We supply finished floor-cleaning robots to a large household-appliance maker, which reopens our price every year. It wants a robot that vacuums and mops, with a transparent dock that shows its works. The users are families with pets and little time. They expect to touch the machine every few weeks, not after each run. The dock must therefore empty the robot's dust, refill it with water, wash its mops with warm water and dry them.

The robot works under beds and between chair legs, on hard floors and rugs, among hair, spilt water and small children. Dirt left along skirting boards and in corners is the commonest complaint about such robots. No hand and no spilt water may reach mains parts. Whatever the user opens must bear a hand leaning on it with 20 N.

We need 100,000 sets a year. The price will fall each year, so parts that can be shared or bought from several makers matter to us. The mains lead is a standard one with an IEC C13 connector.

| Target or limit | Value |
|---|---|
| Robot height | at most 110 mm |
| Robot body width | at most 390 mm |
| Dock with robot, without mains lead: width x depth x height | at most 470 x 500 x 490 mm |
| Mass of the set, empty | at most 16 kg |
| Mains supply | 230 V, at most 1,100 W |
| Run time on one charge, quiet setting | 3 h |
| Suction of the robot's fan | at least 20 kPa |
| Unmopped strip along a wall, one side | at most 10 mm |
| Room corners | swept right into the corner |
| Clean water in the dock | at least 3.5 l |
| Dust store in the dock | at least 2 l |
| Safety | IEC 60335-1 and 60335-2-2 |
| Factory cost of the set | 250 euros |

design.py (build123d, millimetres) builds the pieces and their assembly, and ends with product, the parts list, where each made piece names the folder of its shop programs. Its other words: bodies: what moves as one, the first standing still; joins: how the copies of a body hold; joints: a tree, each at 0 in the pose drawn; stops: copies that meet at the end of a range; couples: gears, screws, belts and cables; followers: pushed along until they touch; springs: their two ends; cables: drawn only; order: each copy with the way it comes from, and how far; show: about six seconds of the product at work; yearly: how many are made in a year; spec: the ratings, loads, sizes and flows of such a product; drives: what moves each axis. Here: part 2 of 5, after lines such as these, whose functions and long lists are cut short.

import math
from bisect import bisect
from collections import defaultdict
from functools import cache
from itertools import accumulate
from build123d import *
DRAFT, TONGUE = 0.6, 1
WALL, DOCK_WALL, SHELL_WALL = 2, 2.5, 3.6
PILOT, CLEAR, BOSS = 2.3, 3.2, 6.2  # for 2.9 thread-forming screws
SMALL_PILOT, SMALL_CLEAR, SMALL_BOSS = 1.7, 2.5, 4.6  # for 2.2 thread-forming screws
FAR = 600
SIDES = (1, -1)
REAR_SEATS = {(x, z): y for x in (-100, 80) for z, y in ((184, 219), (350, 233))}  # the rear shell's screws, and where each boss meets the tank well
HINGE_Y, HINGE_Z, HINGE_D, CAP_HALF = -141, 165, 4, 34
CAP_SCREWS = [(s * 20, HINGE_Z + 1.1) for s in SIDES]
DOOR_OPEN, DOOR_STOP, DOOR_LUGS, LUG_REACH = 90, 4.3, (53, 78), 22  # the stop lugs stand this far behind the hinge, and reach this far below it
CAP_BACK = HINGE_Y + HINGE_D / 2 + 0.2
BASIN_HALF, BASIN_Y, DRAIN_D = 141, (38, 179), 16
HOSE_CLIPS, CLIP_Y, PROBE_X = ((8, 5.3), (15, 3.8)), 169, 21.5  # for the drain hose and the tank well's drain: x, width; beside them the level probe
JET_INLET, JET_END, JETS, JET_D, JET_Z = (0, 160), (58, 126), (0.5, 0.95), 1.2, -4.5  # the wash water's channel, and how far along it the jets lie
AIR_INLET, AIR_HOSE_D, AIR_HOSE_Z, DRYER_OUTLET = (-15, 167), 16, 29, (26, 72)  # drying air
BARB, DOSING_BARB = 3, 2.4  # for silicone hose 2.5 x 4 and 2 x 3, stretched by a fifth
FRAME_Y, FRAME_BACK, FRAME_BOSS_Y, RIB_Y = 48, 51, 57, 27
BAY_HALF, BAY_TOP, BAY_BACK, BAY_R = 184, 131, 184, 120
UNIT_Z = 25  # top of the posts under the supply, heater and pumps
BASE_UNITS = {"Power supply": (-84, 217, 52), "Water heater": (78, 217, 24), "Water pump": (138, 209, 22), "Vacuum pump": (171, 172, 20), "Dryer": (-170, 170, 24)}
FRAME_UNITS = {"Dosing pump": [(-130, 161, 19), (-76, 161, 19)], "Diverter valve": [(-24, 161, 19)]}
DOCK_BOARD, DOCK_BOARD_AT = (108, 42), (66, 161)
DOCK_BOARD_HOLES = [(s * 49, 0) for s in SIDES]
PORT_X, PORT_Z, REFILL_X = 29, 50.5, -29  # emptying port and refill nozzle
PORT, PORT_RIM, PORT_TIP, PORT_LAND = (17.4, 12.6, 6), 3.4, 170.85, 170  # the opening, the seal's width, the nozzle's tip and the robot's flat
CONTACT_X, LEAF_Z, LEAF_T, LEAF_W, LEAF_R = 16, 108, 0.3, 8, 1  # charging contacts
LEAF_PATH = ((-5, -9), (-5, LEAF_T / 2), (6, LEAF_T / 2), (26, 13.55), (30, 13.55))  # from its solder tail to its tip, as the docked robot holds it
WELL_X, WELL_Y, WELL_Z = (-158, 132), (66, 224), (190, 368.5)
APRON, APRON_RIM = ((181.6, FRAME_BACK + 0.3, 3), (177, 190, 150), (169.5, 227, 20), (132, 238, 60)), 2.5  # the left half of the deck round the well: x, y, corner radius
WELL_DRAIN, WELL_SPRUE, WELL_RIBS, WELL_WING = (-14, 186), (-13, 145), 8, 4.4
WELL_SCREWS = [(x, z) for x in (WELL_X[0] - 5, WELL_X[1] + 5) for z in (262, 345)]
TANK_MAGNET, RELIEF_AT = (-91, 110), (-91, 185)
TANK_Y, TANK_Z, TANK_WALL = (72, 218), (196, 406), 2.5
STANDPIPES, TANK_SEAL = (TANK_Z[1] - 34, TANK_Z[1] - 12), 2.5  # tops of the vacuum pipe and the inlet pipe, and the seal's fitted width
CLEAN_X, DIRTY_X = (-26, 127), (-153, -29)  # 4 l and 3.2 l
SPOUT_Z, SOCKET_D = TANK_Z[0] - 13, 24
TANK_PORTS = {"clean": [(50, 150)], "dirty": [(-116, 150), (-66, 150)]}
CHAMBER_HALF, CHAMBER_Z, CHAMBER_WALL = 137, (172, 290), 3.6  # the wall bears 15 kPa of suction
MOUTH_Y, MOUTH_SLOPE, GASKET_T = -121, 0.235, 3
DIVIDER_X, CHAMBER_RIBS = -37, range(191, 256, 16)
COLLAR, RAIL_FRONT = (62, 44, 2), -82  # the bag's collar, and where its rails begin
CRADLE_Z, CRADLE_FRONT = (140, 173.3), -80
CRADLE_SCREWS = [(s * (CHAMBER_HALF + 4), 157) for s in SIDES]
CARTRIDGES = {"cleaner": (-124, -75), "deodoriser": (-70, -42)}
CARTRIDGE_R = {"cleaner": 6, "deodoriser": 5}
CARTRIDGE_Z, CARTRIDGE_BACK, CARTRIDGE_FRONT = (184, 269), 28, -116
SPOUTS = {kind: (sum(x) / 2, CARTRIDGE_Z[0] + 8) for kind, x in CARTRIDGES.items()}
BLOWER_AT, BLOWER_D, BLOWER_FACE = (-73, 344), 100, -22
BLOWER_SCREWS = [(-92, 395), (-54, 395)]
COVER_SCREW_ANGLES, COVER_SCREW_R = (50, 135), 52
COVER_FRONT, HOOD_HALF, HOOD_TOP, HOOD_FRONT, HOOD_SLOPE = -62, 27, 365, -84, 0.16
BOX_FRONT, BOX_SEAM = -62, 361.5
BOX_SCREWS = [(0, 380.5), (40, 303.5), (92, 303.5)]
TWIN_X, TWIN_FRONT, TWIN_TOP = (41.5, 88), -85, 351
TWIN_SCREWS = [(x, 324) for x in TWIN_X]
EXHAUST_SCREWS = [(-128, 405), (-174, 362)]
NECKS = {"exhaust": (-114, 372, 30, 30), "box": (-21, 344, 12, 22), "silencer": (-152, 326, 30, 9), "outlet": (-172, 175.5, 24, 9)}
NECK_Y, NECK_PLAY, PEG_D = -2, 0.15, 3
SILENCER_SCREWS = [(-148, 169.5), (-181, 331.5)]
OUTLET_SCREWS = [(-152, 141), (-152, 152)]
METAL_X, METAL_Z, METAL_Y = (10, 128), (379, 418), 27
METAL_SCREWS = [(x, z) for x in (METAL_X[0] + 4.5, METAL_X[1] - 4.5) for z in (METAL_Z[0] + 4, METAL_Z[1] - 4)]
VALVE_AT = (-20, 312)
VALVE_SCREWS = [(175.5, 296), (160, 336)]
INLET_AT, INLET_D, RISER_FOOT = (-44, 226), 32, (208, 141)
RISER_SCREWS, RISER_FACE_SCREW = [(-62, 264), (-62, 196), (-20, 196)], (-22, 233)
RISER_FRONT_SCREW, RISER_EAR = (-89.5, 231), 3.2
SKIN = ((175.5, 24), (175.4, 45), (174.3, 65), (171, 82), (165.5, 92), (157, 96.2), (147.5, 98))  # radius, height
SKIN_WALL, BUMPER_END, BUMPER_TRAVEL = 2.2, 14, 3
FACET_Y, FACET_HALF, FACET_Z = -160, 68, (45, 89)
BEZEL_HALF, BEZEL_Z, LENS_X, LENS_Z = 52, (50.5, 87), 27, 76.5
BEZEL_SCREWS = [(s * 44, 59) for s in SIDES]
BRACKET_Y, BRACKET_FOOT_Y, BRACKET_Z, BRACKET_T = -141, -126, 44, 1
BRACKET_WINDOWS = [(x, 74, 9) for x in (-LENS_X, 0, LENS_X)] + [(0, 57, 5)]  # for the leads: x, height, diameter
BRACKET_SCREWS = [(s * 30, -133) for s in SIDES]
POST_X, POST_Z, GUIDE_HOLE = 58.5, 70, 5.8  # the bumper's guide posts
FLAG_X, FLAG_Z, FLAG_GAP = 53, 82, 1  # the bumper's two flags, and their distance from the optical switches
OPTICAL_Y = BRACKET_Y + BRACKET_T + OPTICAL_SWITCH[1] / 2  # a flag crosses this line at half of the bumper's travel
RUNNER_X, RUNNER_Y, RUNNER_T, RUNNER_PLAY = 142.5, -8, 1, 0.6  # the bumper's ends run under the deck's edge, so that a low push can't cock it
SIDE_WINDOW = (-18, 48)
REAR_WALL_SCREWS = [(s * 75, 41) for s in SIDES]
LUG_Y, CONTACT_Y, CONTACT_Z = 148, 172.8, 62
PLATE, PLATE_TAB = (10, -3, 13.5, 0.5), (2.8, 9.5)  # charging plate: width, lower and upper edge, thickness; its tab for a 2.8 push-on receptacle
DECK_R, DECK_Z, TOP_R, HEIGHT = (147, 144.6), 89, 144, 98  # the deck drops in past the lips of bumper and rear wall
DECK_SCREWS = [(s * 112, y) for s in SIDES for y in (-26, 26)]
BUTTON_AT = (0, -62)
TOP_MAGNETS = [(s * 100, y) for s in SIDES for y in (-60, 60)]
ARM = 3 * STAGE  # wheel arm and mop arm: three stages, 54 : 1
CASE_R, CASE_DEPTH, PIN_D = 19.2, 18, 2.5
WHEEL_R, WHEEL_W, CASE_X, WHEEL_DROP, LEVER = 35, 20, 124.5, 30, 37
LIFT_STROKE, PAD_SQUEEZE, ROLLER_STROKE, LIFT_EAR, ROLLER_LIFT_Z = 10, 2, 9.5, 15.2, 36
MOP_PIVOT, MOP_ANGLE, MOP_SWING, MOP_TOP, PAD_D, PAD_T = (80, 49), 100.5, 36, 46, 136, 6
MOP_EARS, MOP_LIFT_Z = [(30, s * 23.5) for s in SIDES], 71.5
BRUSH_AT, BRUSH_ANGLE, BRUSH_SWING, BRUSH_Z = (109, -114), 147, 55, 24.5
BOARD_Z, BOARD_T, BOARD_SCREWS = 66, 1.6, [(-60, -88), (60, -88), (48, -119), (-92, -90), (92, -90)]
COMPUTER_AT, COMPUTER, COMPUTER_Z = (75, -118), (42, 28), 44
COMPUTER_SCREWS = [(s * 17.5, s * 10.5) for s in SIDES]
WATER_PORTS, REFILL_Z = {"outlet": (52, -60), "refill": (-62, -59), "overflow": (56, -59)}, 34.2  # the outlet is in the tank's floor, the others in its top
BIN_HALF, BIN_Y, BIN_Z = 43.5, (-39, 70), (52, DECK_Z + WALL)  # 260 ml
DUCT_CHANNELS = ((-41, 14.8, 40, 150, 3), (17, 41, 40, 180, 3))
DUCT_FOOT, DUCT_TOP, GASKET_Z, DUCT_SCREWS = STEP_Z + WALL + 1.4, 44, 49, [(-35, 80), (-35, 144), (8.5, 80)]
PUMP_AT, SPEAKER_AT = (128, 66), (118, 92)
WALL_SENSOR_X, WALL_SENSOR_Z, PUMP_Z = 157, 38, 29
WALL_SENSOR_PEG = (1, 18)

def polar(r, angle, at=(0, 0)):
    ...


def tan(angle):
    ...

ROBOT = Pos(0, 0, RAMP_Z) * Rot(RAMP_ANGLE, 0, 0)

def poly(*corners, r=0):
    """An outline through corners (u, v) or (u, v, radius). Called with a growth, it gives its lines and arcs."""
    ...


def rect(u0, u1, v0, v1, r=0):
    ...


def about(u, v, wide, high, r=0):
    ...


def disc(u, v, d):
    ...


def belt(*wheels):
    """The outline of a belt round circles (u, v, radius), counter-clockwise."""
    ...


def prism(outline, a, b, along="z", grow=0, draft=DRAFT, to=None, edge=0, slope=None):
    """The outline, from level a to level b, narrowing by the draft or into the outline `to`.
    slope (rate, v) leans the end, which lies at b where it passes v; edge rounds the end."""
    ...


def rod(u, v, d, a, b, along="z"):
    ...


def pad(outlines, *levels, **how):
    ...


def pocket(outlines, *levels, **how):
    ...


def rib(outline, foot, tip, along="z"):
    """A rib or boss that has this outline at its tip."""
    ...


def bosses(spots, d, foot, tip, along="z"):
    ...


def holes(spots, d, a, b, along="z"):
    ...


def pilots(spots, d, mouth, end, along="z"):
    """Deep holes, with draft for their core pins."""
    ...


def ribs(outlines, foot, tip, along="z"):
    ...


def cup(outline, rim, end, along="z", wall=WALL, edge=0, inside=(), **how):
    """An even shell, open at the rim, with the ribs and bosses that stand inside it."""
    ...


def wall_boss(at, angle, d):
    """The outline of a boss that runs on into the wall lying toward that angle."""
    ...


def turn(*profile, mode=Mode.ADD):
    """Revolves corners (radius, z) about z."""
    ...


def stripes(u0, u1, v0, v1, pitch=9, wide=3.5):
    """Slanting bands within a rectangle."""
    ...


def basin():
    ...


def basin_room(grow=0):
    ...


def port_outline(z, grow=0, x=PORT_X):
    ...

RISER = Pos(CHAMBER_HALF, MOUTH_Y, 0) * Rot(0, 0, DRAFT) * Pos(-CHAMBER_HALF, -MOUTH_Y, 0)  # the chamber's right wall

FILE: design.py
@cache
def make_outlet_gasket():
    """Lies on the chamber's roof, under the blower's cover"""
    with BuildPart() as foam:
        pad(rect(-32.5, 32.5, -87.6, BLOWER_FACE + 4, 2), 0, 2.5, draft=0)
        pocket(rect(-25.5, 25.5, -82.5, BLOWER_FACE - 2, 3), 0, 2.5, draft=0)
    return foam.part


def cradle_outline():
    low, top = CRADLE_Z
    return poly((-CHAMBER_HALF, top, 1.5), (-CHAMBER_HALF, low, 12), (CHAMBER_HALF, low, 12), (CHAMBER_HALF, top, 1.5))


@cache
def make_cradle():
    """Carries the chamber and the door's hinge."""
    low, top = CRADLE_Z
    outline = cradle_outline()
    beam, nose = rect(-52, 52, low + 6, top - 1.4, 2), rect(-CAP_HALF, CAP_HALF, HINGE_Z - 5, top - 2, 1)
    with BuildPart() as cradle:
        ribs([rect(s * (CHAMBER_HALF - 3.8), s * (CHAMBER_HALF - 2.2), low + 13, top - 2.6) for s in SIDES], CRADLE_FRONT + 1, -118, "y")
        split(bisect_by=Plane((0, CRADLE_FRONT, low + 6), z_dir=(0, 0.55, 1)), keep=Keep.TOP)
        pad(outline, FRAME_Y, CRADLE_FRONT, "y")
        pad(beam, CRADLE_FRONT + 1, -128, "y", grow=-0.4)
        pad(nose, -127, CAP_BACK, "y", grow=-0.6)
        ribs([rect(x - 0.8, x + 0.8, low + 8, HINGE_Z - 6) for x in range(-30, 31, 12)] + [rect(-40, 40, 153, 154.6)], -127, -135, "y")
        ribs([rect(s * 43, s * 47, low + 8, HINGE_Z - 6, 1) for s in SIDES], -127, -139, "y")
        pad([rect(s * 50, s * DOOR_LUGS[1], HINGE_Z + DOOR_STOP - 0.45, top - 1.35) for s in SIDES], CRADLE_FRONT + 1, HINGE_Y + LUG_REACH - 5, "y")  # the door's stops, backed by the chamber's floor
        pocket(outline, FRAME_Y, CRADLE_FRONT + WALL, "y", grow=-WALL)
        pocket(beam, CRADLE_FRONT + 3, -128 + WALL, "y", grow=-0.4 - WALL)
        pocket(nose, -125, CAP_BACK + WALL, "y", grow=-2.4)
        for s in SIDES:
            pocket(rect(s * 82, s * 114, low + 4, low + 18, 1), CRADLE_FRONT - 1, CRADLE_FRONT + 0.8, "y")
        pad([about(*s, 10, 9, 3) for s in CRADLE_SCREWS], FRAME_Y, FRAME_Y - DOCK_WALL, "y", draft=0)
        holes(CRADLE_SCREWS, CLEAR, FRAME_Y, FRAME_Y - 3, "y")
        holes(CAP_SCREWS, SMALL_CLEAR, CAP_BACK, CAP_BACK + WALL, "y")
    return cradle.part


@cache
def make_hinge_cap():
    low, top = HINGE_Z - 3.8, HINGE_Z + 6
    with BuildPart() as cap:
        pad(rect(-CAP_HALF, CAP_HALF, low, top, 2.5), CAP_BACK, HINGE_Y - 4.4, "y", edge=1.5)
        pocket(rect(7 - CAP_HALF, CAP_HALF - 7, low + 1.5, top - 1.5, 1), CAP_BACK, HINGE_Y - 2.8, "y")
        bosses(CAP_SCREWS, 4.4, HINGE_Y - 3, CAP_BACK, "y")
        for s in SIDES:
            add([rod(HINGE_Y, HINGE_Z, HINGE_D + 0.4, s * (CAP_HALF - 5.5), s * 40, "x"), prism(about(HINGE_Y + 2, HINGE_Z, 4, HINGE_D + 0.4), s * (CAP_HALF - 5.5), s * 40, "x", draft=0)], mode=Mode.SUBTRACT)
        holes(CAP_SCREWS, SMALL_PILOT, CAP_BACK, CAP_BACK - 5.2, "y")
    return cap.part


def cartridge(kind):
    x0, x1 = CARTRIDGES[kind]
    z0, z1 = CARTRIDGE_Z
    outline, slope = rect(x0, x1, z0, z1, CARTRIDGE_R[kind]), (MOUTH_SLOPE, z0)
    with BuildPart() as bottle:
        if kind == "cleaner":
            waist = poly((x0, z0, 6), (x1, z0, 6), (x1, z0 + 20, 4), (x1 - 14, z0 + 30, 4), (x1 - 14, z1 - 30, 4), (x1, z1 - 20, 4), (x1, z1, 6), (x0, z1, 6), (x0, z1 - 20, 4), (x0 + 12, z1 - 30, 4), (x0 + 12, z0 + 30, 4), (x0, z0 + 20, 4))
            for grow, mode in ((0, Mode.ADD), (-1.5, Mode.SUBTRACT)):
                add([prism(outline, CARTRIDGE_BACK, -78 - grow, "y", grow), prism(waist, -75, CARTRIDGE_FRONT - grow, "y", grow - 1.6, slope=slope)], mode=mode)
            bands = stripes(x0 + 15, x1 - 17, z0 + 24, z1 - 24) + stripes(x0 + 5, x1 - 5, z0 + 5, z0 + 20) + stripes(x0 + 5, x1 - 5, z1 - 20, z1 - 5)
        else:
            cup(outline, CARTRIDGE_BACK, CARTRIDGE_FRONT, "y", 1.5, slope=slope)
            bands = stripes(x0 + 5, x1 - 5, z0 + 6, z1 - 6)
        pocket(bands, CARTRIDGE_FRONT - 5, CARTRIDGE_FRONT + 0.4, "y", draft=0, slope=slope)
    return bottle.part


def cartridge_cap(kind):
    x0, x1 = CARTRIDGES[kind]
    outline, spout = rect(x0, x1, *CARTRIDGE_Z, CARTRIDGE_R[kind]), [SPOUTS[kind]]
    with BuildPart() as cap:
        pad(outline, CARTRIDGE_BACK, CARTRIDGE_BACK + 1.5, "y", draft=0)
        pad(outline, CARTRIDGE_BACK, CARTRIDGE_BACK - 2.5, "y", grow=-1.55)
        pocket(outline, CARTRIDGE_BACK - 2.5, CARTRIDGE_BACK, "y", grow=-2.8, draft=0)
        pad(disc(*spout[0], 8.72), CARTRIDGE_BACK + 1, FRAME_BACK + 3, "y")
        pilots(spout, 4.8, CARTRIDGE_BACK - 1, FRAME_BACK + 4, "y")
    return cap.part


@cache
def make_cleaner_cartridge():
    return cartridge("cleaner")


@cache
def make_cleaner_cap():
    return cartridge_cap("cleaner")


@cache
def make_deodoriser_cartridge():
    return cartridge("deodoriser")


@cache
def make_deodoriser_cap():
    return cartridge_cap("deodoriser")


@cache
def make_dust_bag():
    """2.4 l, with a welded seam round its middle. Its collar slides into two rails, until its foam ring drops into the inlet."""
    x0, x1, top, middle = DIVIDER_X + 4.5, CHAMBER_HALF - 11, CHAMBER_Z[1] - 7, (DIVIDER_X + CHAMBER_HALF - 5) / 2
    floor = lambda y: CHAMBER_Z[0] + CHAMBER_WALL - 0.1 + (y - MOUTH_Y) * tan(DRAFT)
    side = poly((FRAME_Y - 6, floor(FRAME_Y - 6), 12), (FRAME_Y - 6, top, 12), (-86, top, 11), (-103, 232, 120), (-108, floor(-108), 11))
    with BuildPart() as bag:
        for grow, mode in ((0, Mode.ADD), (-1, Mode.SUBTRACT)):
            add([prism(side, middle, x, "x", grow, draft=0, edge=9 + grow) for x in (x0 - grow, x1 + grow)], mode=mode)
            if not grow:
                pad(poly((-80, top - 5), (-88.6, top - 3), (-104.4, 232, 120), (-108.8, CHAMBER_Z[0] + 9), (-100, CHAMBER_Z[0] + 7)), middle - 1.2, middle + 1.2, "x", draft=0)
        wall = CHAMBER_HALF - CHAMBER_WALL - 0.05
        add([prism(about(*INLET_AT, *COLLAR[:2], 2), wall - COLLAR[2], wall, "x", draft=0).moved(RISER), rod(*INLET_AT, INLET_D + 0.4, wall - 2, wall + 0.4, "x")])
        add(rod(*INLET_AT, INLET_D + 2, x1 - 1, wall - 2, "x"))
        holes([INLET_AT], INLET_D - 3, x1 - 3, CHAMBER_HALF, "x")
    return bag.part


# ---------------------------------------------------------------- dock: blower, silencers and ducts
def ears(spots, toward):
    """Screw ears on the rim that lies on the frame."""
    pad([belt((*s, 4.2), (*polar(8, a, s), 4.2)) for s, a in zip(spots, toward)], FRAME_Y, FRAME_Y - DOCK_WALL, "y", draft=0)


def cover_screws():
    return [polar(COVER_SCREW_R, a, BLOWER_AT) for a in COVER_SCREW_ANGLES]


def neck(name, grow=0, through=""):
    """A duct's spigot, open toward the frame. Grown, it is the notch that takes it; shrunk, and longer along the axis `through`, its passage."""
    x, z, wide, high = NECKS[name]
    return prism(about(x, z, wide + 10 * (through == "x"), high + 10 * (through == "z")), FRAME_Y, NECK_Y - grow, "y", grow)


@cache
def make_blower_housing():
    x, z = BLOWER_AT
    foot = rect(x - 31, x + 31, CHAMBER_Z[1], z - 20)  # closes the cover's back below the round housing
    with BuildPart() as housing:
        pad([disc(x, z, BLOWER_D), foot], FRAME_Y, BLOWER_FACE, "y")
        ribs([wall_boss(s, a + 180, 4.4) for s, a in zip(cover_screws(), COVER_SCREW_ANGLES)], FRAME_Y, BLOWER_FACE, "y")
        ribs([belt((*polar(48, a, BLOWER_AT), 0.6), (*polar(50, a, BLOWER_AT), 0.6)) for a in (20, 35, 90, 150, 210, 225, 315, 330)], FRAME_Y, BLOWER_FACE + 8, "y")
        ears(BLOWER_SCREWS, (-70, -110))
        add([neck("exhaust"), neck("box")])
        pocket([disc(x, z, BLOWER_D), foot], FRAME_Y, BLOWER_FACE + DOCK_WALL, "y", grow=-DOCK_WALL)
        add([neck(name, -WALL, "x") for name in ("exhaust", "box")], mode=Mode.SUBTRACT)
        holes([BLOWER_AT], 42, BLOWER_FACE, BLOWER_FACE + 3, "y")
        holes(BLOWER_SCREWS, CLEAR, FRAME_Y, FRAME_Y - 3, "y")
        holes(cover_screws(), SMALL_PILOT, BLOWER_FACE, BLOWER_FACE + 6, "y")
    return housing.part


def hood_outline(foot):
    x = BLOWER_AT[0]
    return poly((x - HOOD_HALF, foot), (x + HOOD_HALF, foot), (x + HOOD_HALF - 3, HOOD_TOP, 23), (x - HOOD_HALF + 3, HOOD_TOP, 23))


@cache
def make_blower_cover():
    slope, sole = (HOOD_SLOPE, CHAMBER_Z[1]), CHAMBER_Z[1] + 0.7
    with BuildPart() as cover:
        pad([belt((*s, 3.4), (*polar(45, a, BLOWER_AT), 3.4)) for s, a in zip(cover_screws(), COVER_SCREW_ANGLES)], BLOWER_FACE, BLOWER_FACE - WALL, "y", draft=0)
        for grow, mode in ((0, Mode.ADD), (-WALL, Mode.SUBTRACT)):
            add([prism(disc(*BLOWER_AT, BLOWER_D - 3), BLOWER_FACE, COVER_FRONT - grow, "y", grow, 1.5, edge=4 + grow),
                 prism(hood_outline(270), BLOWER_FACE, HOOD_FRONT - 3.5 - grow, "y", 3.5 + grow, slope=slope)], mode=mode)
        split(bisect_by=Plane((0, BLOWER_FACE, sole), z_dir=(0, tan(DRAFT) * 1.2, 1)), keep=Keep.TOP)
        holes(cover_screws(), SMALL_CLEAR, BLOWER_FACE, BLOWER_FACE - WALL, "y")
    return cover.part


@cache
def make_perforated_hood():
    x, slope, pitch = BLOWER_AT[0], (HOOD_SLOPE, CHAMBER_Z[1]), 4.4
    spots = [(x + pitch * (i + k % 2 / 2), 296 + k * pitch * 0.866) for k in range(18) for i in range(-5, 6)]
    inside = lambda u, v: math.dist((u, v), (x, min(v, HOOD_TOP - 24))) < 15.9
    with BuildPart() as hood:
        cup(hood_outline(270), BLOWER_FACE, HOOD_FRONT, "y", 1.5, edge=6, slope=slope)
        split(bisect_by=Plane((0, BLOWER_FACE, CHAMBER_Z[1] + 2), z_dir=(0, tan(DRAFT) * 1.2, 1)), keep=Keep.TOP)
        holes([s for s in spots if inside(*s)], 3, -60, -90, "y")
    return hood.part


def box_outline():
    return poly((-21.5, 322, 4), (-8, 309, 4), (112, 309, 4), (128, 333, 8), (148, 333, 5), (148, 356, 6), (124, 375, 8), (-21.5, 375, 5))

@cache
def make_silencer_box():
    def body(grow):
        shape = prism(box_outline(), FRAME_Y, BOX_FRONT - grow, "y", grow)
        shape = shape.split(Plane((116 + grow * 1.4, BOX_FRONT, 0), z_dir=(1, -1, 0)), Keep.BOTTOM)
        return shape.split(Plane((0, BOX_FRONT - grow * 1.5, BOX_SEAM + 3), z_dir=(0, -0.55, 1)), Keep.BOTTOM)
    with BuildPart() as box:
        add(body(0))
        seam = prism(poly((-22.4, BOX_SEAM - 1.8), (145.4, BOX_SEAM - 1.8), (140.8, BOX_SEAM + 1.8), (-22.4, BOX_SEAM + 1.8)), FRAME_Y, BOX_FRONT - 1, "y")
        add(seam.split(Plane((117.4, BOX_FRONT, 0), z_dir=(1, -1, 0)), Keep.BOTTOM))
        ears(BOX_SCREWS, (-90, 90, 90))
        pad(poly((20, 373), (82, 373), (78, 376.6), (24, 376.6)), FRAME_Y, BOX_FRONT + 22, "y")
        pad([about(x, BOX_SEAM - 2.4, 5, 2) for x in (4, 28, 76, 100)], BOX_FRONT + 1, BOX_FRONT - 1.4, "y", draft=0)
        pad(rect(TWIN_X[0] - 26, TWIN_X[1] + 26, 317, TWIN_TOP + 3.5, 3), BOX_FRONT + 1, BOX_FRONT - 0.8, "y", draft=0)
        pocket(rect(TWIN_X[0] - 23.4, TWIN_X[1] + 23.4, 305, TWIN_TOP + 0.4, 3), BOX_FRONT, BOX_FRONT - 1, "y", draft=0)
        add(body(-DOCK_WALL), mode=Mode.SUBTRACT)
        pocket(poly((20, 370), (82, 370), (77, 374.1), (25, 374.1)), FRAME_Y, BOX_FRONT + 25, "y")
        add(neck("box", NECK_PLAY), mode=Mode.SUBTRACT)
        holes(BOX_SCREWS, CLEAR, FRAME_Y, FRAME_Y - 3, "y")
        holes(TWIN_SCREWS, CLEAR, BOX_FRONT, BOX_FRONT + 3, "y")
        holes([(x, 338) for x in TWIN_X], 10, BOX_FRONT, BOX_FRONT + 3, "y")
    return box.part


@cache
def make_resonator():
    """One of the two striped chambers on the silencer box."""
    foot, face = rect(-23, 23, CHAMBER_Z[1] + 0.3, TWIN_TOP, 3), rect(-14, 14, CHAMBER_Z[1] + 1.3, TWIN_TOP - 16, 3)
    with BuildPart() as block:
        cup(foot, BOX_FRONT, TWIN_FRONT, "y", to=face)
        pocket(stripes(-12, 12, CHAMBER_Z[1] + 4, TWIN_TOP - 19), TWIN_FRONT - 1, TWIN_FRONT + 0.4, "y", draft=0)
        bosses([(0, TWIN_SCREWS[0][1])], 5.8, TWIN_FRONT + 1, BOX_FRONT, "y")
        pilots([(0, TWIN_SCREWS[0][1])], PILOT, BOX_FRONT, BOX_FRONT - 20, "y")
    return block.part


def exhaust_outline():
    return poly((-125.5, 327, 2.6), (-125.5, 395, 4), (-147, 393, 22), (-171, 352, 40), (-175, 327, 4))


@cache
def make_exhaust_duct():
    """An elbow, with a round collar at the blower's outlet and a flange on the silencer."""
    side = lambda low, r: poly((FRAME_Y + 5, low), (-24.5, low, r), (-23, 396.4, 22), (FRAME_Y + 5, 397.4))
    body = lambda grow: prism(exhaust_outline(), FRAME_Y, -30, "y", grow) & prism(side(300, 0), -200, -100, "x", grow - 2.4, 0)
    collar = lambda grow: prism(rect(-141, -123.8, 340, 405), FRAME_Y, -30, "y", grow) & prism(poly((FRAME_Y + 5, 350), (-24, 351, 22), (-24, 397, 22), (FRAME_Y + 5, 398)), -150, -120, "x", grow, 0)
    with BuildPart() as duct:
        add([body(0), collar(0), neck("silencer")])
        pad(rect(-172.8, -124, 326.3, 329.6, 0.8), FRAME_Y, -24, "y")
        ears(EXHAUST_SCREWS, (-110, -30))
        add([body(-WALL), collar(-WALL), neck("exhaust", NECK_PLAY), neck("silencer", -WALL, "z")], mode=Mode.SUBTRACT)
        holes(EXHAUST_SCREWS, CLEAR, FRAME_Y, FRAME_Y - 3, "y")
    return duct.part


def silencer_outline():
    return poly((-138, 175), (-196.5, 175), (-182, 326), (-126, 326), (-110, 291), (-138, 291), r=4)


@cache
def make_side_silencer():
    front = poly((-139.6, 176.6), (-173, 176.6), (-156, 324.4), (-127, 324.4), (-112.6, 292.6), (-139.6, 292.6), r=4)

    def body(grow):
        shape = prism(silencer_outline(), FRAME_Y, -82, "y", grow, to=front).split(Plane((0, -50 - grow, 326), z_dir=(0, 1, -0.16)), Keep.TOP)
        return shape.fillet(3 + grow, shape.faces().filter_by(GeomType.PLANE).sort_by(lambda f: f.normal_at().Y)[0].edges())
    with BuildPart() as box:
        add(body(0))
        ears(SILENCER_SCREWS, (90, -60))
        add(body(-WALL), mode=Mode.SUBTRACT)
        add([neck(name, NECK_PLAY) for name in ("silencer", "outlet")], mode=Mode.SUBTRACT)
        holes(SILENCER_SCREWS, CLEAR, FRAME_Y, FRAME_Y - 3, "y")
    return box.part


def outlet_duct_outline():
    return poly((-158, 174.5, 2.6), (-188, 174.5, 2.6), (-188, 136, 18), (-158, 136, 4))


@cache
def make_outlet_duct():
    """Its whole section, 840 mm2, goes on through the frame."""
    with BuildPart() as duct:
        pad(outlet_duct_outline(), FRAME_Y, -28, "y", slope=(-0.9, 174))
        add(neck("outlet"))
        ears(OUTLET_SCREWS, (180,) * 2)
        pocket(outlet_duct_outline(), FRAME_Y, -28 + 2.7, "y", grow=-WALL, slope=(-0.9, 174))
        add(neck("outlet", -WALL, "z"), mode=Mode.SUBTRACT)
        holes(OUTLET_SCREWS, CLEAR, FRAME_Y, FRAME_Y - 3, "y")
    return duct.part


@cache
def make_metal_cover():
    foot, face = rect(METAL_X[0] + 14, METAL_X[1] - 14, METAL_Z[0] + 1, METAL_Z[1] - 2, 4), rect(34, 104, METAL_Z[0] + 2.5, METAL_Z[1] - 5, 4)
    with BuildPart() as cover:
        pad(rect(*METAL_X, *METAL_Z, 4), METAL_Y, METAL_Y - WALL, "y", draft=0)
        pad(foot, METAL_Y - 1, 1, "y", to=face, edge=2)
        pocket(foot, METAL_Y, 1 + WALL, "y", grow=-WALL, to=face)
        holes(METAL_SCREWS, SMALL_CLEAR, METAL_Y, METAL_Y - WALL, "y")
    return cover.part


def riser_outline():
    y, z = RISER_FOOT
    return poly((-52, 201, 6), (-10, 201, 6), (y - 8, z - 21, 12), (y + 17, z - 21, 13), (y + 17, z + 17, 13), (-6, 254, 6), (-10, 259, 3), (-52, 259, 6))


def inlet_outline():
    return rect(-84, -30, 201, 259, 8)


@cache
def make_riser_back():
    x = CHAMBER_HALF
    with BuildPart() as back:
        pad([riser_outline(), inlet_outline()] + [belt((y, z, 3.6), (y, z + math.copysign(8, 230 - z), 3.6)) for y, z in RISER_SCREWS], x, x + WALL, "x", draft=0)
        pad(belt((*RISER_FRONT_SCREW, 3.6), (RISER_FRONT_SCREW[0] + 6, RISER_FRONT_SCREW[1], 3.6)), x, x + WALL, "x", draft=0)
        bosses([RISER_FRONT_SCREW], 6.4, x + 1, x + RISER_EAR, "x")
        pad(riser_outline(), x + WALL, x + WALL + TONGUE, "x", grow=-WALL - 0.1, draft=0)
        pocket(riser_outline(), x + WALL, x + WALL + TONGUE, "x", grow=-WALL - 1.3, draft=0)
        pad(disc(*RISER_FOOT, 22.2), x + 1, x - 10, "x")
        pad([disc(*INLET_AT, INLET_D + 4)], x + 1, x + 4, "x")
        bosses([RISER_FACE_SCREW], SMALL_BOSS, x + 1, x + 33, "x")
        holes([INLET_AT], INLET_D, x, x + 4, "x")
        pocket(disc(*RISER_FOOT, 18), x + WALL, x - 10, "x")
        holes([*RISER_SCREWS, RISER_FRONT_SCREW], SMALL_CLEAR, x, x + RISER_EAR, "x")
        pilots([RISER_FACE_SCREW], SMALL_PILOT, x + 33, x + 21, "x")
    return back.part


@cache
def make_riser():
    x = CHAMBER_HALF + WALL
    with BuildPart() as riser:
        for grow, mode in ((0, Mode.ADD), (-WALL, Mode.SUBTRACT)):
            add([prism(riser_outline(), x, x + 33 + grow, "x", grow, edge=2.4 + grow), prism(inlet_outline(), x, x + 17 + grow, "x", grow - 0.4, edge=6 + grow)], mode=mode)
        pocket(about(VALVE_AT[0], 259, 10, 8), x, x + 17, "x", draft=2)
        holes([RISER_FACE_SCREW], SMALL_CLEAR, x + 30, x + 34, "x")
    return riser.part


# ---------------------------------------------------------------- dock: tanks and washboard
def well_cores():
    """All its screw holes, and the reliefs beside the ribs of the upper bosses, drawn backward."""
    reliefs = [prism(rect(x + s * 1.1, x + s * 5, z + 3.4, WELL_Z[1] - DOCK_WALL - 1.2, 0.5), FAR, WELL_Y[1] + 0.4, "y", draft=0) for (x, z) in REAR_SEATS if z > WELL_Z[0] for s in SIDES]
    return [rod(*s, CLEAR, WELL_Y[0] - 1, FAR, "y") for s in WELL_SCREWS] + [rod(*s, PILOT, y - 8, FAR, "y") for s, y in REAR_SEATS.items()] + reliefs


def well_wall_y(z):
    return WELL_Y[0] + (WELL_Z[1] - z) * tan(DRAFT)


def tank_feet(x):
    return [(u, y) for u in (x[0] + 28, x[1] - 28) for y in (TANK_Y[0] + 20, TANK_Y[1] - 20)]


@cache
def make_tank_well(cored=True):
    """A closed tub with a deck out to the shell: it keeps hands and spilt water from the mains, and drains into the basin."""
    (x0, x1), (y0, y1), (z0, z1) = WELL_X, WELL_Y, WELL_Z
    outline, under, front = poly((x0, y0, 5), (x1, y0, 5), (x1, y1, 12), (x0, y1, 12)), z1 - DOCK_WALL, APRON[0][1]
    notch = [(138, front, 0), (138, front + 7, 1), (146, front + 7, 1), (146, front, 0)]  # the radio's lead passes here
    deck = poly(*notch, *APRON, *((-x, y, r) for x, y, r in APRON[::-1]))
    with BuildPart() as well:
        pad(outline, z1, z0, edge=2.9)
        pad(deck, under, z1 + APRON_RIM, draft=3)
        pocket(deck, z1 + APRON_RIM, z1, grow=-WALL, draft=3)
        pad([rect(x - 12 * s, x + 6.5 * s, y0 - 0.02, y0 + WELL_WING) for x, s in ((x0 - 5, -1), (x1 + 5, 1))], z1, WELL_SCREWS[0][1] - 6)
        ribs([about(x, (y0 + y1) / 2, 1.4, y1 - y0 - 12) for x in (-137, -40, 2, 99)] + [rect(x0 + 6, x1 - 6, y - 0.7, y + 0.7) for x, y in tank_feet(CLEAN_X)[:2]], z0 + 2, z0 - WELL_RIBS)
        for (x, z), y in REAR_SEATS.items():
            pad(rect(x - 2.8, x + 2.8, y - 11, y), z0 + 2 if z < z0 else z1, z - 3.5)
        bosses([WELL_DRAIN], BARB, z0 + 1, z0 - 7)
        bosses([WELL_SPRUE], 4, z0 + 1, z0 - WELL_RIBS - 1.5)
        pocket(outline, z1, z0 + DOCK_WALL, grow=-DOCK_WALL, edge=0.5)
        holes([p for ports in TANK_PORTS.values() for p in ports], SOCKET_D, z0, z0 + DOCK_WALL)
        holes([WELL_DRAIN], 1.6, z0 - 7, z0 + DOCK_WALL)
        if cored:
            add(well_cores(), mode=Mode.SUBTRACT)
    return well.part


def tank_outline(x):
    return rect(*x, *TANK_Y, 16)


def tank(x, ports, standpipes=()):
    z0, z1 = TANK_Z
    with BuildPart() as vessel:
        pad([about(sum(x) / 2, y, 70, 10, 3) for y in TANK_Y], z1, z1 - 3, draft=0)  # finger grips
        cup(tank_outline(x), z1, z0, wall=TANK_WALL, edge=6)
        pad([about(*at, 16, 2) for at in tank_feet(x)], z0 + 1, WELL_Z[0] + DOCK_WALL, draft=0)
        if standpipes:  # a magnet tells the dock that the dirty tank is in
            pad(disc(*TANK_MAGNET, 9), z0 + 1, z0 - 3, draft=0)
            holes([TANK_MAGNET], 5.85, z0 - 3, z0)
        pad([disc(*p, 20) for p in ports], z0 + 1, SPOUT_Z)
        for port, top in zip(ports, standpipes):
            pad(disc(*port, DRAIN_D + 4), z0 + 1, top)
        pocket([disc(*p, DRAIN_D) for p in ports], SPOUT_Z, z1)
    return vessel.part


def tank_cap(x, play, valves=()):
    z, middle = TANK_Z[1], sum(x) / 2
    with BuildPart() as cap:
        pad(tank_outline(x), z, z + WALL, draft=0)
        pad(tank_outline(x), z + 1, z - 6, grow=-TANK_WALL - play)
        pocket(tank_outline(x), z - 6, z, grow=-TANK_WALL - WALL - play)
        ribs([about(middle, 125, 70, 2.2, 1)], z + 1, z + 14)
        for at in valves:
            holes([at], 8, z, z + WALL)
    return cap.part


@cache
def make_clean_tank():
    return tank(CLEAN_X, TANK_PORTS["clean"])


@cache
def make_dirty_tank():
    return tank(DIRTY_X, TANK_PORTS["dirty"], STANDPIPES)


@cache
def make_clean_cap():
    """Lies loose, so that air follows the water that is drawn."""
    return tank_cap(CLEAN_X, 0.4)


@cache
def make_dirty_cap():
    return tank_cap(DIRTY_X, TANK_SEAL, [RELIEF_AT])


@cache
def make_tank_seal():
    """Round the dirty cap's plug: the tank holds a vacuum."""
    with BuildPart() as band:
        pad(tank_outline(DIRTY_X), 0, 3, grow=-TANK_WALL + 0.4, draft=0)
        pocket(tank_outline(DIRTY_X), 0, 3, grow=-TANK_WALL - TANK_SEAL - 0.15, draft=0)
    return band.part


def mop_at(side):
    return polar(ARM, 90 + side * (MOP_ANGLE - 90), (side * MOP_PIVOT[0], MOP_PIVOT[1]))


def jet_outline():
    (x, y), (u, v), half = JET_INLET, JET_END, 4.6
    return poly((x, y + half, 5), (-u - 5, v + 1.7, 3.9), (-u - 1, v - 5.2, 3.9), (x, y - half, 1), (u + 1, v - 5.2, 3.9), (u + 5, v + 1.7, 3.9))


@cache
def make_washboard():
    """Lies in the basin. Two jets under each pad wash it over the scrubbing ribs; the slots drain it, and bring the drying air up from below."""
    jets = [(s * f * JET_END[0], JET_INLET[1] + f * (JET_END[1] - JET_INLET[1])) for s in SIDES for f in JETS]
    round_pad = lambda s, r, a: polar(r, 90 + s * (a - 90), mop_at(s))
    with BuildPart() as board:
        pad(basin(), JET_Z, -2.5, grow=-1.2, draft=0)
        pad([disc(s * x, y, 4) for s in SIDES for x, y in ((30, 55), (34, 162), (125, 108))], -4, -14)
        add(basin_room().moved(ROBOT.inverse()), mode=Mode.INTERSECT)
        pad(jet_outline(), -4, JET_Z - TONGUE, grow=-1.55, draft=0)
        bosses([JET_INLET], BARB, -3, 3)
        pad(disc(*AIR_INLET, AIR_HOSE_D + 3), -3, 0.5, draft=0)
        for s in SIDES:
            pad([belt((*round_pad(s, 14, a), 1), (*round_pad(s, 60, a + 20), 1)) for a in range(0, 360, 45)], -3, -0.05, draft=3)
            pocket([belt((*round_pad(s, 26, a + 34), 1.5), (*round_pad(s, 50, a + 40), 1.5)) for a in (0, 45, 135, 180, 225, 270, 315)], -5, 0, draft=0)
        holes(jets, JET_D, -6, 0)
        holes([JET_INLET], 1.6, -6, 3)
        holes([AIR_INLET], AIR_HOSE_D - 0.4, -5, 1)
        holes([(0, 52)], DRAIN_D, -5, 0)
        pocket(rect(4, 25, CLIP_Y - 4, BASIN_Y[1] + 5, 3), -5, 0, draft=0)
    return board.part


@cache
def make_jet_channel():
    """Welded under the washboard, from the hose's barb to the four jets."""
    with BuildPart() as channel:
        cup(jet_outline(), JET_Z, -9, wall=1.5)
    return channel.part


@cache
def make_port_seal():
    with BuildPart() as foam:
        pad(port_outline(0, PORT_RIM, 0), 0, 3, draft=0)
        pocket(port_outline(0, 0, 0), 0, 3, draft=0)
    return foam.part


@cache
def make_contact_leaf():
    """Phosphor bronze strip, cranked toward the robot. Backed into its seat, the robot bends it by 2.3, which gives 1.2 N. Its tail passes through the frame, and its lead is soldered to it."""
    with BuildPart() as leaf:
        with BuildLine(Plane.YZ):
            FilletPolyline(*LEAF_PATH, radius=LEAF_R + LEAF_T / 2)
        with BuildSketch(Plane.XY.offset(LEAF_PATH[0][1])):
            with Locations((0, LEAF_PATH[0][0])):
                Rectangle(LEAF_W, LEAF_T)
        sweep()
        holes([(0, 0)], SMALL_CLEAR, -1, 1)
    return leaf.part


# ---------------------------------------------------------------- dock: bought units
def footed(half, wide, along="z"):
    """The foot of a unit, with its two screw holes."""
    pad(about(0, 0, 2 * half + 9, wide, 4), 0, DOCK_WALL, draft=0)
    holes([(s * half, 0) for s in SIDES], CLEAR, 0, DOCK_WALL)


@cache
def make_power_supply():
    with BuildPart() as unit:
        footed(BASE_UNITS["Power supply"][2], 30)
        pad(about(0, 0, 92, 42, 3), 0, 44, draft=0, edge=2)
        pad(about(0, 20, 30, 22, 2), 20, 23, "y", draft=0)
        pocket(poly((-12, 12), (12, 12), (12, 23), (7, 28), (-7, 28), (-12, 23)), 23, 8, "y", draft=0)
        add([prism(about(x, z, 2, 4), 8, 21, "y", draft=0) for x, z in ((-7, 18), (7, 18), (0, 22))])
    return unit.part


def can_unit(half, d, high, head, barb=BARB):
    """A pump or heater: a can on a foot, with a head that carries two hose barbs."""
    with BuildPart() as unit:
        footed(half, 14)
        turn((0, 0), (d / 2, 0), (d / 2, high - head), (d / 2 + 1.5, high - head), (d / 2 + 1.5, high), (0, high))
        add([rod(s * d / 4, 0, barb, high, high + 8) for s in SIDES])
    return unit.part


@cache
def make_water_heater():
    return can_unit(BASE_UNITS["Water heater"][2], 34, 76, 10)


@cache
def make_water_pump():
    return can_unit(BASE_UNITS["Water pump"][2], 30, 62, 22)


@cache
def make_vacuum_pump():
    return can_unit(BASE_UNITS["Vacuum pump"][2], 27, 60, 24)


@cache
def make_dosing_pump():
    return can_unit(FRAME_UNITS["Dosing pump"][0][2], 24, 46, 16, DOSING_BARB)


@cache
def make_diverter_valve():
    return can_unit(FRAME_UNITS["Diverter valve"][0][2], 24, 38, 14)


@cache
def make_dryer():
    with BuildPart() as unit:
        footed(BASE_UNITS["Dryer"][2], 14)
        pad(disc(10, 52, 64), -15, 15, "x", draft=0)
        pad(rect(-16, 16, -12, 12, 2), 0, 34, draft=0)
        add(rod(*DRYER_OUTLET, AIR_HOSE_D - 1.2, 0, 25, "x"))
        holes([(10, 52)], 36, -15, -7, "x")
        holes([DRYER_OUTLET], AIR_HOSE_D - 4, -7, 25, "x")
    return unit.part


@cache
def make_blower():
    with BuildPart() as unit:
        turn((0, 0), (30, 0), (30, 32), (44, 36), (44, 60), (24, 65), (19, 65), (19, 58), (0, 58))
        with PolarLocations(0, 9):
            pad(rect(4, 19.5, -0.5, 0.5), 57, 63, draft=0)
    return unit.part


@cache
def make_blower_ring():
    with BuildPart() as ring:
        turn((43.2, 48), (47.1, 48), (46.85, 67.5), (41, 67.5), (40.9, 64), (27, 67.5), (21, 67.5), (21, 65), (24, 65), (43.05, 60.2))
    return ring.part


@cache
def make_air_valve():
    y, z = VALVE_AT
    with BuildPart() as valve:
        pad(disc(y, z, 35), 132, 170, "x", draft=0, edge=2)
        add([rod(y, z, 22, 124, 132, "x"), rod(151, y, 22, 259.2, z), rod(151, y, 26, 270, 282)])
        pad(about(160, 309, 10, 16), y + 10, FRAME_Y, "y", draft=0)
        pad(belt((*VALVE_SCREWS[0], 4.5), (*VALVE_SCREWS[1], 4.5), (160, 307, 7)), FRAME_Y, FRAME_Y - DOCK_WALL, "y", draft=0)
        holes(VALVE_SCREWS, CLEAR, FRAME_Y, FRAME_Y - 3, "y")
    return valve.part


@cache
def make_tank_socket():
    """Grips a tank's spout, which ends on z = 0."""
    with BuildPart() as socket:
        turn((2, -3), (SOCKET_D / 2 - 1, -3), (SOCKET_D / 2 + 0.25, 6), (SOCKET_D / 2 + 0.25, 9.5), (SOCKET_D / 2 + 3, 9.5), (SOCKET_D / 2 + 3, 11), (10.6, 11), (9.6, 8), (9.6, -0.5), (2, -0.5))
    return socket.part


@cache
def make_foot_valve():
    with BuildPart() as valve:
        pad(disc(0, 0, DRAIN_D + 0.24), 0, 10)
        holes([(0, 0)], 6, 0, 10)
    return valve.part


@cache
def make_float_valve():
    with BuildPart() as valve:
        turn((4.5, -6), (6.15, -6), (6.15, 0), (10, 0), (10, 22), (4.5, 22))
    return valve.part


@cache
def make_cartridge_socket():
    """Grips a cartridge's spout; its flange lies on z = 0."""
    with BuildPart() as socket:
        turn((4.5, -1.5), (8, -1.5), (8, 0), (6, 0), (6, 3), (5.5, 11.3), (1, 11.3), (1, 9), (3.85, 9), (3.85, 0))
    return socket.part


@cache
def make_cartridge_valve():
    return ring(1.5, 4.45, 6)


def stretch_hose(corners, d, bore, bend):
    with BuildPart() as hose:
        with BuildLine() as path:
            FilletPolyline(*corners, radius=bend)
        with BuildSketch(Plane(path.line @ 0, z_dir=path.line % 0)):
            Circle(d / 2)
            Circle(bore / 2, mode=Mode.SUBTRACT)
        sweep(path=path.line)
    return hose.part


@cache
def make_suction_hose():
    y, z = RISER_FOOT
    return stretch_hose([(CHAMBER_HALF - 6, y, z), (PORT_X, y, z), (PORT_X, y, PORT_Z), (PORT_X, BAY_BACK + 7, PORT_Z)], 25, 21, 15)


@cache
def make_drying_hose():
    """From the dryer's outlet, over the supply and through the bay's wall, into the room under the washboard."""
    (x, y, _), (u, v) = BASE_UNITS["Dryer"], AIR_INLET
    back, high, end = y + DRYER_OUTLET[0], UNIT_Z + DRYER_OUTLET[1], (ROBOT * Pos(u, v, -4)).position
    return stretch_hose([(x + 16, back, high), (x + 45, back, high), (u - 30, back + 6, high - 6), (u, back + 6, high - 6), (u, back + 6, AIR_HOSE_Z), (u, end.Y, AIR_HOSE_Z), end], AIR_HOSE_D, AIR_HOSE_D - 2, 10)


@cache
def make_refill_nozzle():
    """Soft, so that the robot's funnel bends it into line. Its flange lies on z = 0, and its barb points to -z."""
    with BuildPart() as nozzle:
        turn((0.9, -14), (BARB / 2, -14), (BARB / 2, -6.3), (3.8, -6.3), (3.8, 0), (5.5, 0), (5.5, 1.5), (2.5, 3), (2.5, 18), (1.6, 20), (0.9, 20))
    return nozzle.part


@cache
def make_relief_valve():
    """Lets air into the dirty tank at 6 kPa, so that a blocked drain can't crush it."""
    with BuildPart() as valve:
        turn((2, -2), (4.2, -2), (4.2, WALL), (6, WALL), (6, WALL + 2), (2, WALL + 2))
    return valve.part


@cache
def make_level_probe():
    with BuildPart() as probe:
        turn((0, -10.5), (1, -10.5), (1, -4), (2, -4), (2, 0), (3, 0), (3, 3), (0, 3))
    return probe.part


def block(wide, deep, high, r=1):
    with BuildPart() as unit:
        with BuildSketch():
            RectangleRounded(wide, deep, r)
        extrude(amount=high)
    return unit.part


@cache
def make_radio_module():
    return block(60, 22, 6)


@cache
def make_uv_lamp():
    return block(40, 6, 3)


@cache
def make_beacon():
    return block(26, 16, 5)


@cache
def make_level_sensor():
    return block(20, 12, 4)


@cache
def make_hall_sensor():
    return block(10, 8, 3)


@cache
def make_dock_board():
    with BuildPart() as board:
        with BuildSketch():
            Rectangle(*DOCK_BOARD)
            with Locations(DOCK_BOARD_HOLES):
                Circle(1.35, mode=Mode.SUBTRACT)
        extrude(amount=BOARD_T)
    return board.part


# ---------------------------------------------------------------- robot: skin
def skin_face(inner, lip=0):
    """The bumper's section in the x-z plane, or with inner false all that it encloses."""
    spots = [Vector(r, 0, z) for r, z in SKIN[:-1]] + [Vector(SKIN[-1][0] - lip, 0, SKIN[-1][1])]
    outer = Edge.make_spline(spots)
    if not inner:
        return Face(Wire([outer, *Wire.make_polygon([spots[-1], (0, 0, HEIGHT), (0, 0, SKIN[0][1]), spots[0]], close=False).edges()]))
    back = [outer.position_at(k / 14) + Vector(-outer.tangent_at(k / 14).Z, 0, outer.tangent_at(k / 14).X) * SKIN_WALL for k in range(15)]
    back[0] = Vector(back[0].X, 0, SKIN[0][1] + 0.8)
    back[-1] = Vector(spots[-1].X + 0.3, 0, back[-1].Z)
    return Face(Wire([outer, Edge.make_line(spots[-1], back[-1]), Edge.make_spline(back[::-1]), Edge.make_line(back[0], spots[0])]))


def skin_arc(start, sweep_by, inner=True, lip=0):
    return Solid.revolve(skin_face(inner, lip).rotate(Axis.Z, start), sweep_by, Axis.Z)


def bumper_cores():
    """The wall sensors' windows, drawn to each side."""
    return [[prism(about(*SIDE_WINDOW, 21, 18, 5), s * 165, s * FAR, "x", draft=0)] for s in SIDES]


@cache
def make_bumper(cored=True):
    short, posts = 2.5, [(s * POST_X, POST_Z) for s in SIDES]
    with BuildPart() as bumper:
        pad(rect(-FACET_HALF - WALL, FACET_HALF + WALL, FACET_Z[0] - 2.6, FACET_Z[1] + 2.6, 8), -180, FACET_Y + SKIN_WALL, "y", draft=1)
        ribs([rect(s * RUNNER_X, s * 180, DECK_Z - RUNNER_PLAY - RUNNER_T, DECK_Z - RUNNER_PLAY) for s in SIDES], -100, RUNNER_Y, "y")
        add(Solid.revolve(skin_face(False), 360, Axis.Z).moved(Pos(0, 1, -0.5)), mode=Mode.INTERSECT)
        add(skin_arc(180 + short, 180 - 2 * short))
        for start, side in ((180 + short, -1), (-short, 1)):
            add(Solid.extrude(skin_face(True).rotate(Axis.Z, start), Vector(side * tan(short), 1, 0) * 30))
        split(bisect_by=Plane.XZ.offset(-BUMPER_END), keep=Keep.TOP)
        pocket(rect(-FACET_HALF, FACET_HALF, *FACET_Z, 6), -180, FACET_Y, "y", draft=1)
        pocket(rect(-BEZEL_HALF, BEZEL_HALF, *BEZEL_Z, 7), FACET_Y - 1, FACET_Y + 3, "y", grow=0.5, draft=0)
        pocket(poly((-143, 20), (-135, 46, 3), (-76, 46, 3), (-69, 20)), -180, -80, "y", draft=1)  # the brush arm's notch
        bosses(posts, GUIDE_HOLE - 0.4, FACET_Y + 1, BRACKET_Y + BRACKET_T + 0.1, "y")
        holes(posts, SMALL_PILOT, BRACKET_Y + 2, BRACKET_Y - 8, "y")
        ribs([rect(s * FLAG_X, s * (FLAG_X + 1.2), FLAG_Z - 3, FLAG_Z + 3) for s in SIDES], FACET_Y + 1, OPTICAL_Y - BUMPER_TRAVEL / 2, "y")
        if cored:
            add([core for slide in bumper_cores() for core in slide], mode=Mode.SUBTRACT)
    return bumper.part


@cache
def make_rear_wall():
    contacts = [(s * CONTACT_X, CONTACT_Z) for s in SIDES]
    with BuildPart() as wall:
        bosses(REAR_WALL_SCREWS, 10.4, 165, LUG_Y, "y")
        add(rod(0, 0, 2 * SKIN[0][0] - SKIN_WALL, 0, HEIGHT), mode=Mode.INTERSECT)
        add(skin_arc(0, 180, lip=2.5))
        add(rib(rect(PORT_X - 15.5, PORT_X + 15.5, 25.4, 46.5), 176, PORT_LAND - 1.6, "y") & rod(0, 0, 2 * SKIN[0][0] - SKIN_WALL, 0, HEIGHT).rotate(Axis.Z, 180))
        ribs(rect(DUCT_CHANNELS[1][0] + 0.5, DUCT_CHANNELS[1][1] - 0.5, 26.2, DUCT_TOP - WALL - 0.4, 1), PORT_LAND - 1, 156, "y")  # reaches into the emptying channel
        pad(about(0, CONTACT_Z - 2, 2 * CONTACT_X + 15, 23, 2), CONTACT_Y + 0.8, CONTACT_Y - WALL, "y", draft=0)
        bosses([(x, z - 8) for x, z in contacts], SMALL_BOSS, CONTACT_Y - 1, CONTACT_Y - 7, "y")
        split(bisect_by=Plane.XZ.offset(-BUMPER_END - BUMPER_TRAVEL - 0.3), keep=Keep.BOTTOM)
        pocket([about(x, z - 2, 11, 19.6, 1) for x, z in contacts], 178, CONTACT_Y, "y")
        pocket([disc(*s, 7) for s in REAR_WALL_SCREWS], 165, LUG_Y + DOCK_WALL, "y")
        pocket([about(s * 72, z, 56, 2.6, 1) for s in SIDES for z in (54, 60, 66, 72)], 178, 125, "y")  # vents
        pocket(rect(PORT_X - 13.5, PORT_X + 13.5, 16, 44.8, 11), 178, PORT_LAND, "y")
        pocket(port_outline(REFILL_Z - 0.3), PORT_LAND + 1, 155, "y")
        holes([(REFILL_X, REFILL_Z)], 12.1, 178, 160, "y")
        pocket([about(x, z - 8 + PLATE[2] + 0.6, PLATE_TAB[0] + 0.8, 2.6) for x, z in contacts], CONTACT_Y + 1, CONTACT_Y - 3, "y", draft=0)
        pocket(about(0, CONTACT_Z, 10.4, 5.4, 1), 178, CONTACT_Y - 3, "y")  # the homing sensor looks out here
        pocket(rect(-16, 16, DECK_Z + 3, HEIGHT + 8, 3), 178, 138, "y")  # a finger reaches under the clear top here
        holes(REAR_WALL_SCREWS, CLEAR, LUG_Y - 1, LUG_Y + 3, "y")
        holes([(x, z - 8) for x, z in contacts], SMALL_PILOT, CONTACT_Y + 1, CONTACT_Y - 8, "y")
    return wall.part


def plate_outline(tab=0):
    """The charging plate in the flat, with this much of its tab: x, y, corner radius."""
    wide, low, high, _ = PLATE
    right = [(wide / 2, low, 1), (wide / 2, high - 0.8, 1), (PLATE_TAB[0] / 2, high - 0.8, 0.3), (PLATE_TAB[0] / 2, high + tab, 0.5 * bool(tab))]
    return right + [(-x, y, r) for x, y, r in right[::-1]]

@cache
def make_charging_plate():
    """Its tab passes through the rear wall and takes its lead's receptacle."""
    _, _, high, t = PLATE
    with BuildPart() as plate:
        pad(poly(*plate_outline()), 0, t, draft=0)
        with BuildSketch(Plane.YZ):
            with BuildLine():
                RadiusArc((high, t), (high + 3 * t, -2 * t), 3 * t)
                Polyline((high + 3 * t, -2 * t), (high + 3 * t, -PLATE_TAB[1]), (high + 2 * t, -PLATE_TAB[1]), (high + 2 * t, -2 * t))
                RadiusArc((high + 2 * t, -2 * t), (high, 0), -2 * t)
                Line((high, 0), (high, t))
            make_face()
        extrude(amount=PLATE_TAB[0] / 2, both=True)
        holes([(0, 0)], SMALL_CLEAR, 0, t)
    return plate.part


def bin_outline():
    return rect(-BIN_HALF, BIN_HALF, *BIN_Y, 6)


@cache
def make_deck():
    top, scoops = DECK_Z + WALL, [rect(s * BIN_HALF, s * (BIN_HALF + 17), 15, 39, 3) for s in SIDES]  # finger and thumb reach under the bin's flange
    with BuildPart() as deck:
        add(rod(0, 0, 2 * DECK_R[0], DECK_Z, top))
        split(bisect_by=Plane.XZ.offset(-BUMPER_END), keep=Keep.TOP)
        turn((0, DECK_Z), (DECK_R[1], DECK_Z), (DECK_R[1], top), (TOP_R - 2.6, top), (TOP_R - 2.8, top + 2.5), (TOP_R - 4.3, top + 2.5), (TOP_R - 4.5, top), (0, top))
        pad(bin_outline(), DECK_Z + 1, DECK_Z - 6, grow=2.4)
        pad([rect(s * 52, s * 139.3, y - 0.7, y + 0.7) for s in SIDES for y in (-12, 12)] + [rect(s * 51.3, s * 52.7, -129.8, 129.8) for s in SIDES], top - 1, top + 2, draft=0)
        pad(scoops, DECK_Z + 1, DECK_Z - 6, grow=WALL)
        pad([disc(*s, 8.6) for s in TOP_MAGNETS], top - 1, top + 2, draft=0)
        holes(TOP_MAGNETS, 6.1, top + 0.4, top + 2)
        pocket(bin_outline(), top, DECK_Z - 6, grow=0.4)
        holes(DECK_SCREWS, CLEAR, DECK_Z, top)
        holes([BUTTON_AT], 11.8, DECK_Z, top)
        pocket(scoops, top + 3, DECK_Z - 4)
    return deck.part


@cache
def make_clear_top():
    with BuildPart() as top:
        cup(disc(0, 0, 2 * TOP_R), DECK_Z + WALL, HEIGHT, wall=2.4, edge=2.4, draft=1)
        holes([BUTTON_AT], 12.6, DECK_Z, HEIGHT)
        pocket(rect(-15, 15, TOP_R - 6, TOP_R + 2), DECK_Z, HEIGHT - 3, draft=2)  # finger notch
    return top.part


@cache
def make_bezel():
    outline, front = rect(-BEZEL_HALF, BEZEL_HALF, *BEZEL_Z, 7), FACET_Y - 0.6
    funnels = [(rect(s * 20.5, s * (BEZEL_HALF - 3.5), BEZEL_Z[0] + 3.5, BEZEL_Z[1] - 2.2, 4), about(s * LENS_X, LENS_Z, 12.6, 13, 4)) for s in SIDES]
    with BuildPart() as bezel:
        cup(outline, BRACKET_Y, front, "y", 1.5)
        for mouth, throat in funnels:
            pad(mouth, front + 1.2, front + 7.5, "y", grow=1.2, to=throat)
        bosses(BEZEL_SCREWS, SMALL_BOSS, front + 1, BRACKET_Y, "y")
        for mouth, throat in funnels:
            pocket(mouth, front, front + 6, "y", to=throat)
        holes([(s * LENS_X, LENS_Z) for s in SIDES], 11, front, front + 9, "y")
        pocket([rect(-14, 17, 64, 84, 1), rect(-16, 11, 55, 61, 1)], front, front + 1.5, "y", draft=0)
        holes(BEZEL_SCREWS, SMALL_PILOT, BRACKET_Y, BRACKET_Y - 8, "y")
    return bezel.part


@cache
def make_camera():
    with BuildPart() as camera:
        turn((0, 0), (5.4, 0), (5.4, 15.5), (4.4, 15.5), (3.4, 17), (1.8, 17.9), (0, 18.1))
        pad(about(0, 0, 14, 14, 1), 0, 12.1, draft=0)
    return camera.part


@cache
def make_lidar():
    with BuildPart() as lidar:
        pad(rect(-15.5, 17.6, 63, 84.8, 1), BRACKET_Y, FACET_Y + 0.9, "y", draft=0)
        pad([rect(-13.8, 2, 64.2, 83.8, 1), rect(3, 16.8, 66, 83.8, 1)], FACET_Y + 1, FACET_Y - 0.3, "y", draft=0)
    return lidar.part


@cache
def make_lamp_bar():
    with BuildPart() as bar:
        pad(rect(-18, 13, 53.5, 62.5, 1), FACET_Y + 0.9, FACET_Y + 2.5, "y", draft=0)
        pad([about(-13.5 + 4.4 * k, 58, 2.2, 4, 0.8) for k in range(6)], FACET_Y + 1, FACET_Y - 0.3, "y", draft=0)
    return bar.part


def bracket_outline():
    """The sensor bracket's upright plate: x, height, corner radius."""
    right = [(40, BRACKET_Z + 2 * BRACKET_T, 0), *((x, z, 1) for x, z in ((40, 52), (52, 52), (52, 62), (POST_X + 5.5, 62), (POST_X + 5.5, 78), (52, 78), (52, BEZEL_Z[1])))]
    return right + [(-x, z, r) for x, z, r in right[::-1]]


@cache
def make_sensor_bracket():
    y, z, t = BRACKET_Y, BRACKET_Z, BRACKET_T
    with BuildPart() as bracket:
        pad(poly(*bracket_outline()), y, y + t, "y", draft=0)
        with BuildSketch(Plane.YZ):
            with BuildLine():
                RadiusArc((y, z + 2 * t), (y + 2 * t, z), -2 * t)
                Polyline((y + 2 * t, z), (BRACKET_FOOT_Y, z), (BRACKET_FOOT_Y, z + t), (y + 2 * t, z + t))
                RadiusArc((y + 2 * t, z + t), (y + t, z + 2 * t), t)
                Line((y + t, z + 2 * t), (y, z + 2 * t))
            make_face()
        extrude(amount=40, both=True)
        holes(BEZEL_SCREWS, SMALL_CLEAR, y, y + t, "y")
        holes([(s * POST_X, POST_Z) for s in SIDES], GUIDE_HOLE, y, y + t, "y")
        for x, high, d in BRACKET_WINDOWS:
            holes([(x, high)], d, y, y + t, "y")
        holes(BRACKET_SCREWS, CLEAR, z, z + t)
    return bracket.part


def well_outlines(side):
    """The room for a wheel, and for its arm with a saddle at the pivot."""
    wheel, cover, front, back = CASE_X - 1.5 - WHEEL_W, CASE_X + CASE_DEPTH + WALL, -ARM - CASE_R - 0.7, CASE_R + 1.5
    arm = [(CASE_X - 0.6, front, 1), (cover + 2.2, front, 1), (cover + 2.2, -ARM - 10), (cover + 0.3, -ARM - 7), (cover + 0.3, -ARM + 7), (cover + 2.2, -ARM + 10), (cover + 2.2, back, 1), (CASE_X - 0.6, back, 1)]
    return rect(side * (wheel - 2), side * (CASE_X + 2), -38, 38, 2), poly(*[(side * c[0], *c[1:]) for c in arm])


def wheel_relief(side, grow=0):
    """The well flares toward the floor, where the wheel swings forward as it drops."""
    return prism(poly((-44.5, 10), (-36, 10), (-36, 26), (-37.4, 26)), side * (CASE_X - WHEEL_W - 3 - grow), side * (CASE_X + grow), "x", grow, 0)


def trunnions(side):
    return [rod(-ARM, WHEEL_R, 32.5, side * (CASE_X - 6), side * CASE_X, "x"), rod(-ARM, WHEEL_R, 8.4, side * (CASE_X + CASE_DEPTH), side * (CASE_X + CASE_DEPTH + 9), "x")]


def swung(at, angle, origin=(0, 0)):
    return polar(math.hypot(*at), angle + math.degrees(math.atan2(at[1], at[0])), origin)


def fixed_mop_screws():
    return [swung(e, MOP_ANGLE, MOP_PIVOT) for e in MOP_EARS]


def lift_screws(at):
    return [(at[0] + s * LIFT_EAR, at[1]) for s in SIDES]


def pump_screws():
    return [(PUMP_AT[0] + s * 16, PUMP_AT[1]) for s in SIDES]


def wall_sensor_screws():
    return [(s * WALL_SENSOR_X, SIDE_WINDOW[0] - s * 13) for s in SIDES]


def brush_motor_screws():
    return [(BRUSH_AT[0], BRUSH_AT[1] + s * 5.5) for s in SIDES]


def wall_sensor_pegs():
    return [swung(WALL_SENSOR_PEG, 180 * (x < 0), (x, y)) for x, y in wall_sensor_screws()]


def computer_screws():
    return [(COMPUTER_AT[0] + u, COMPUTER_AT[1] + v) for u, v in COMPUTER_SCREWS]


def cliff_outline(x, y, turned, wide, deep):
    return poly(*(swung((u * wide / 2, v * deep / 2), turned, (x, y)) for u, v in ((-1, -1), (1, -1), (1, 1), (-1, 1))), r=1)


def chassis_cores():
    """Screw holes for the rear wall, drawn backward."""
    return [rod(x, z, PILOT, LUG_Y - 8, FAR, "y") for x, z in REAR_WALL_SCREWS]
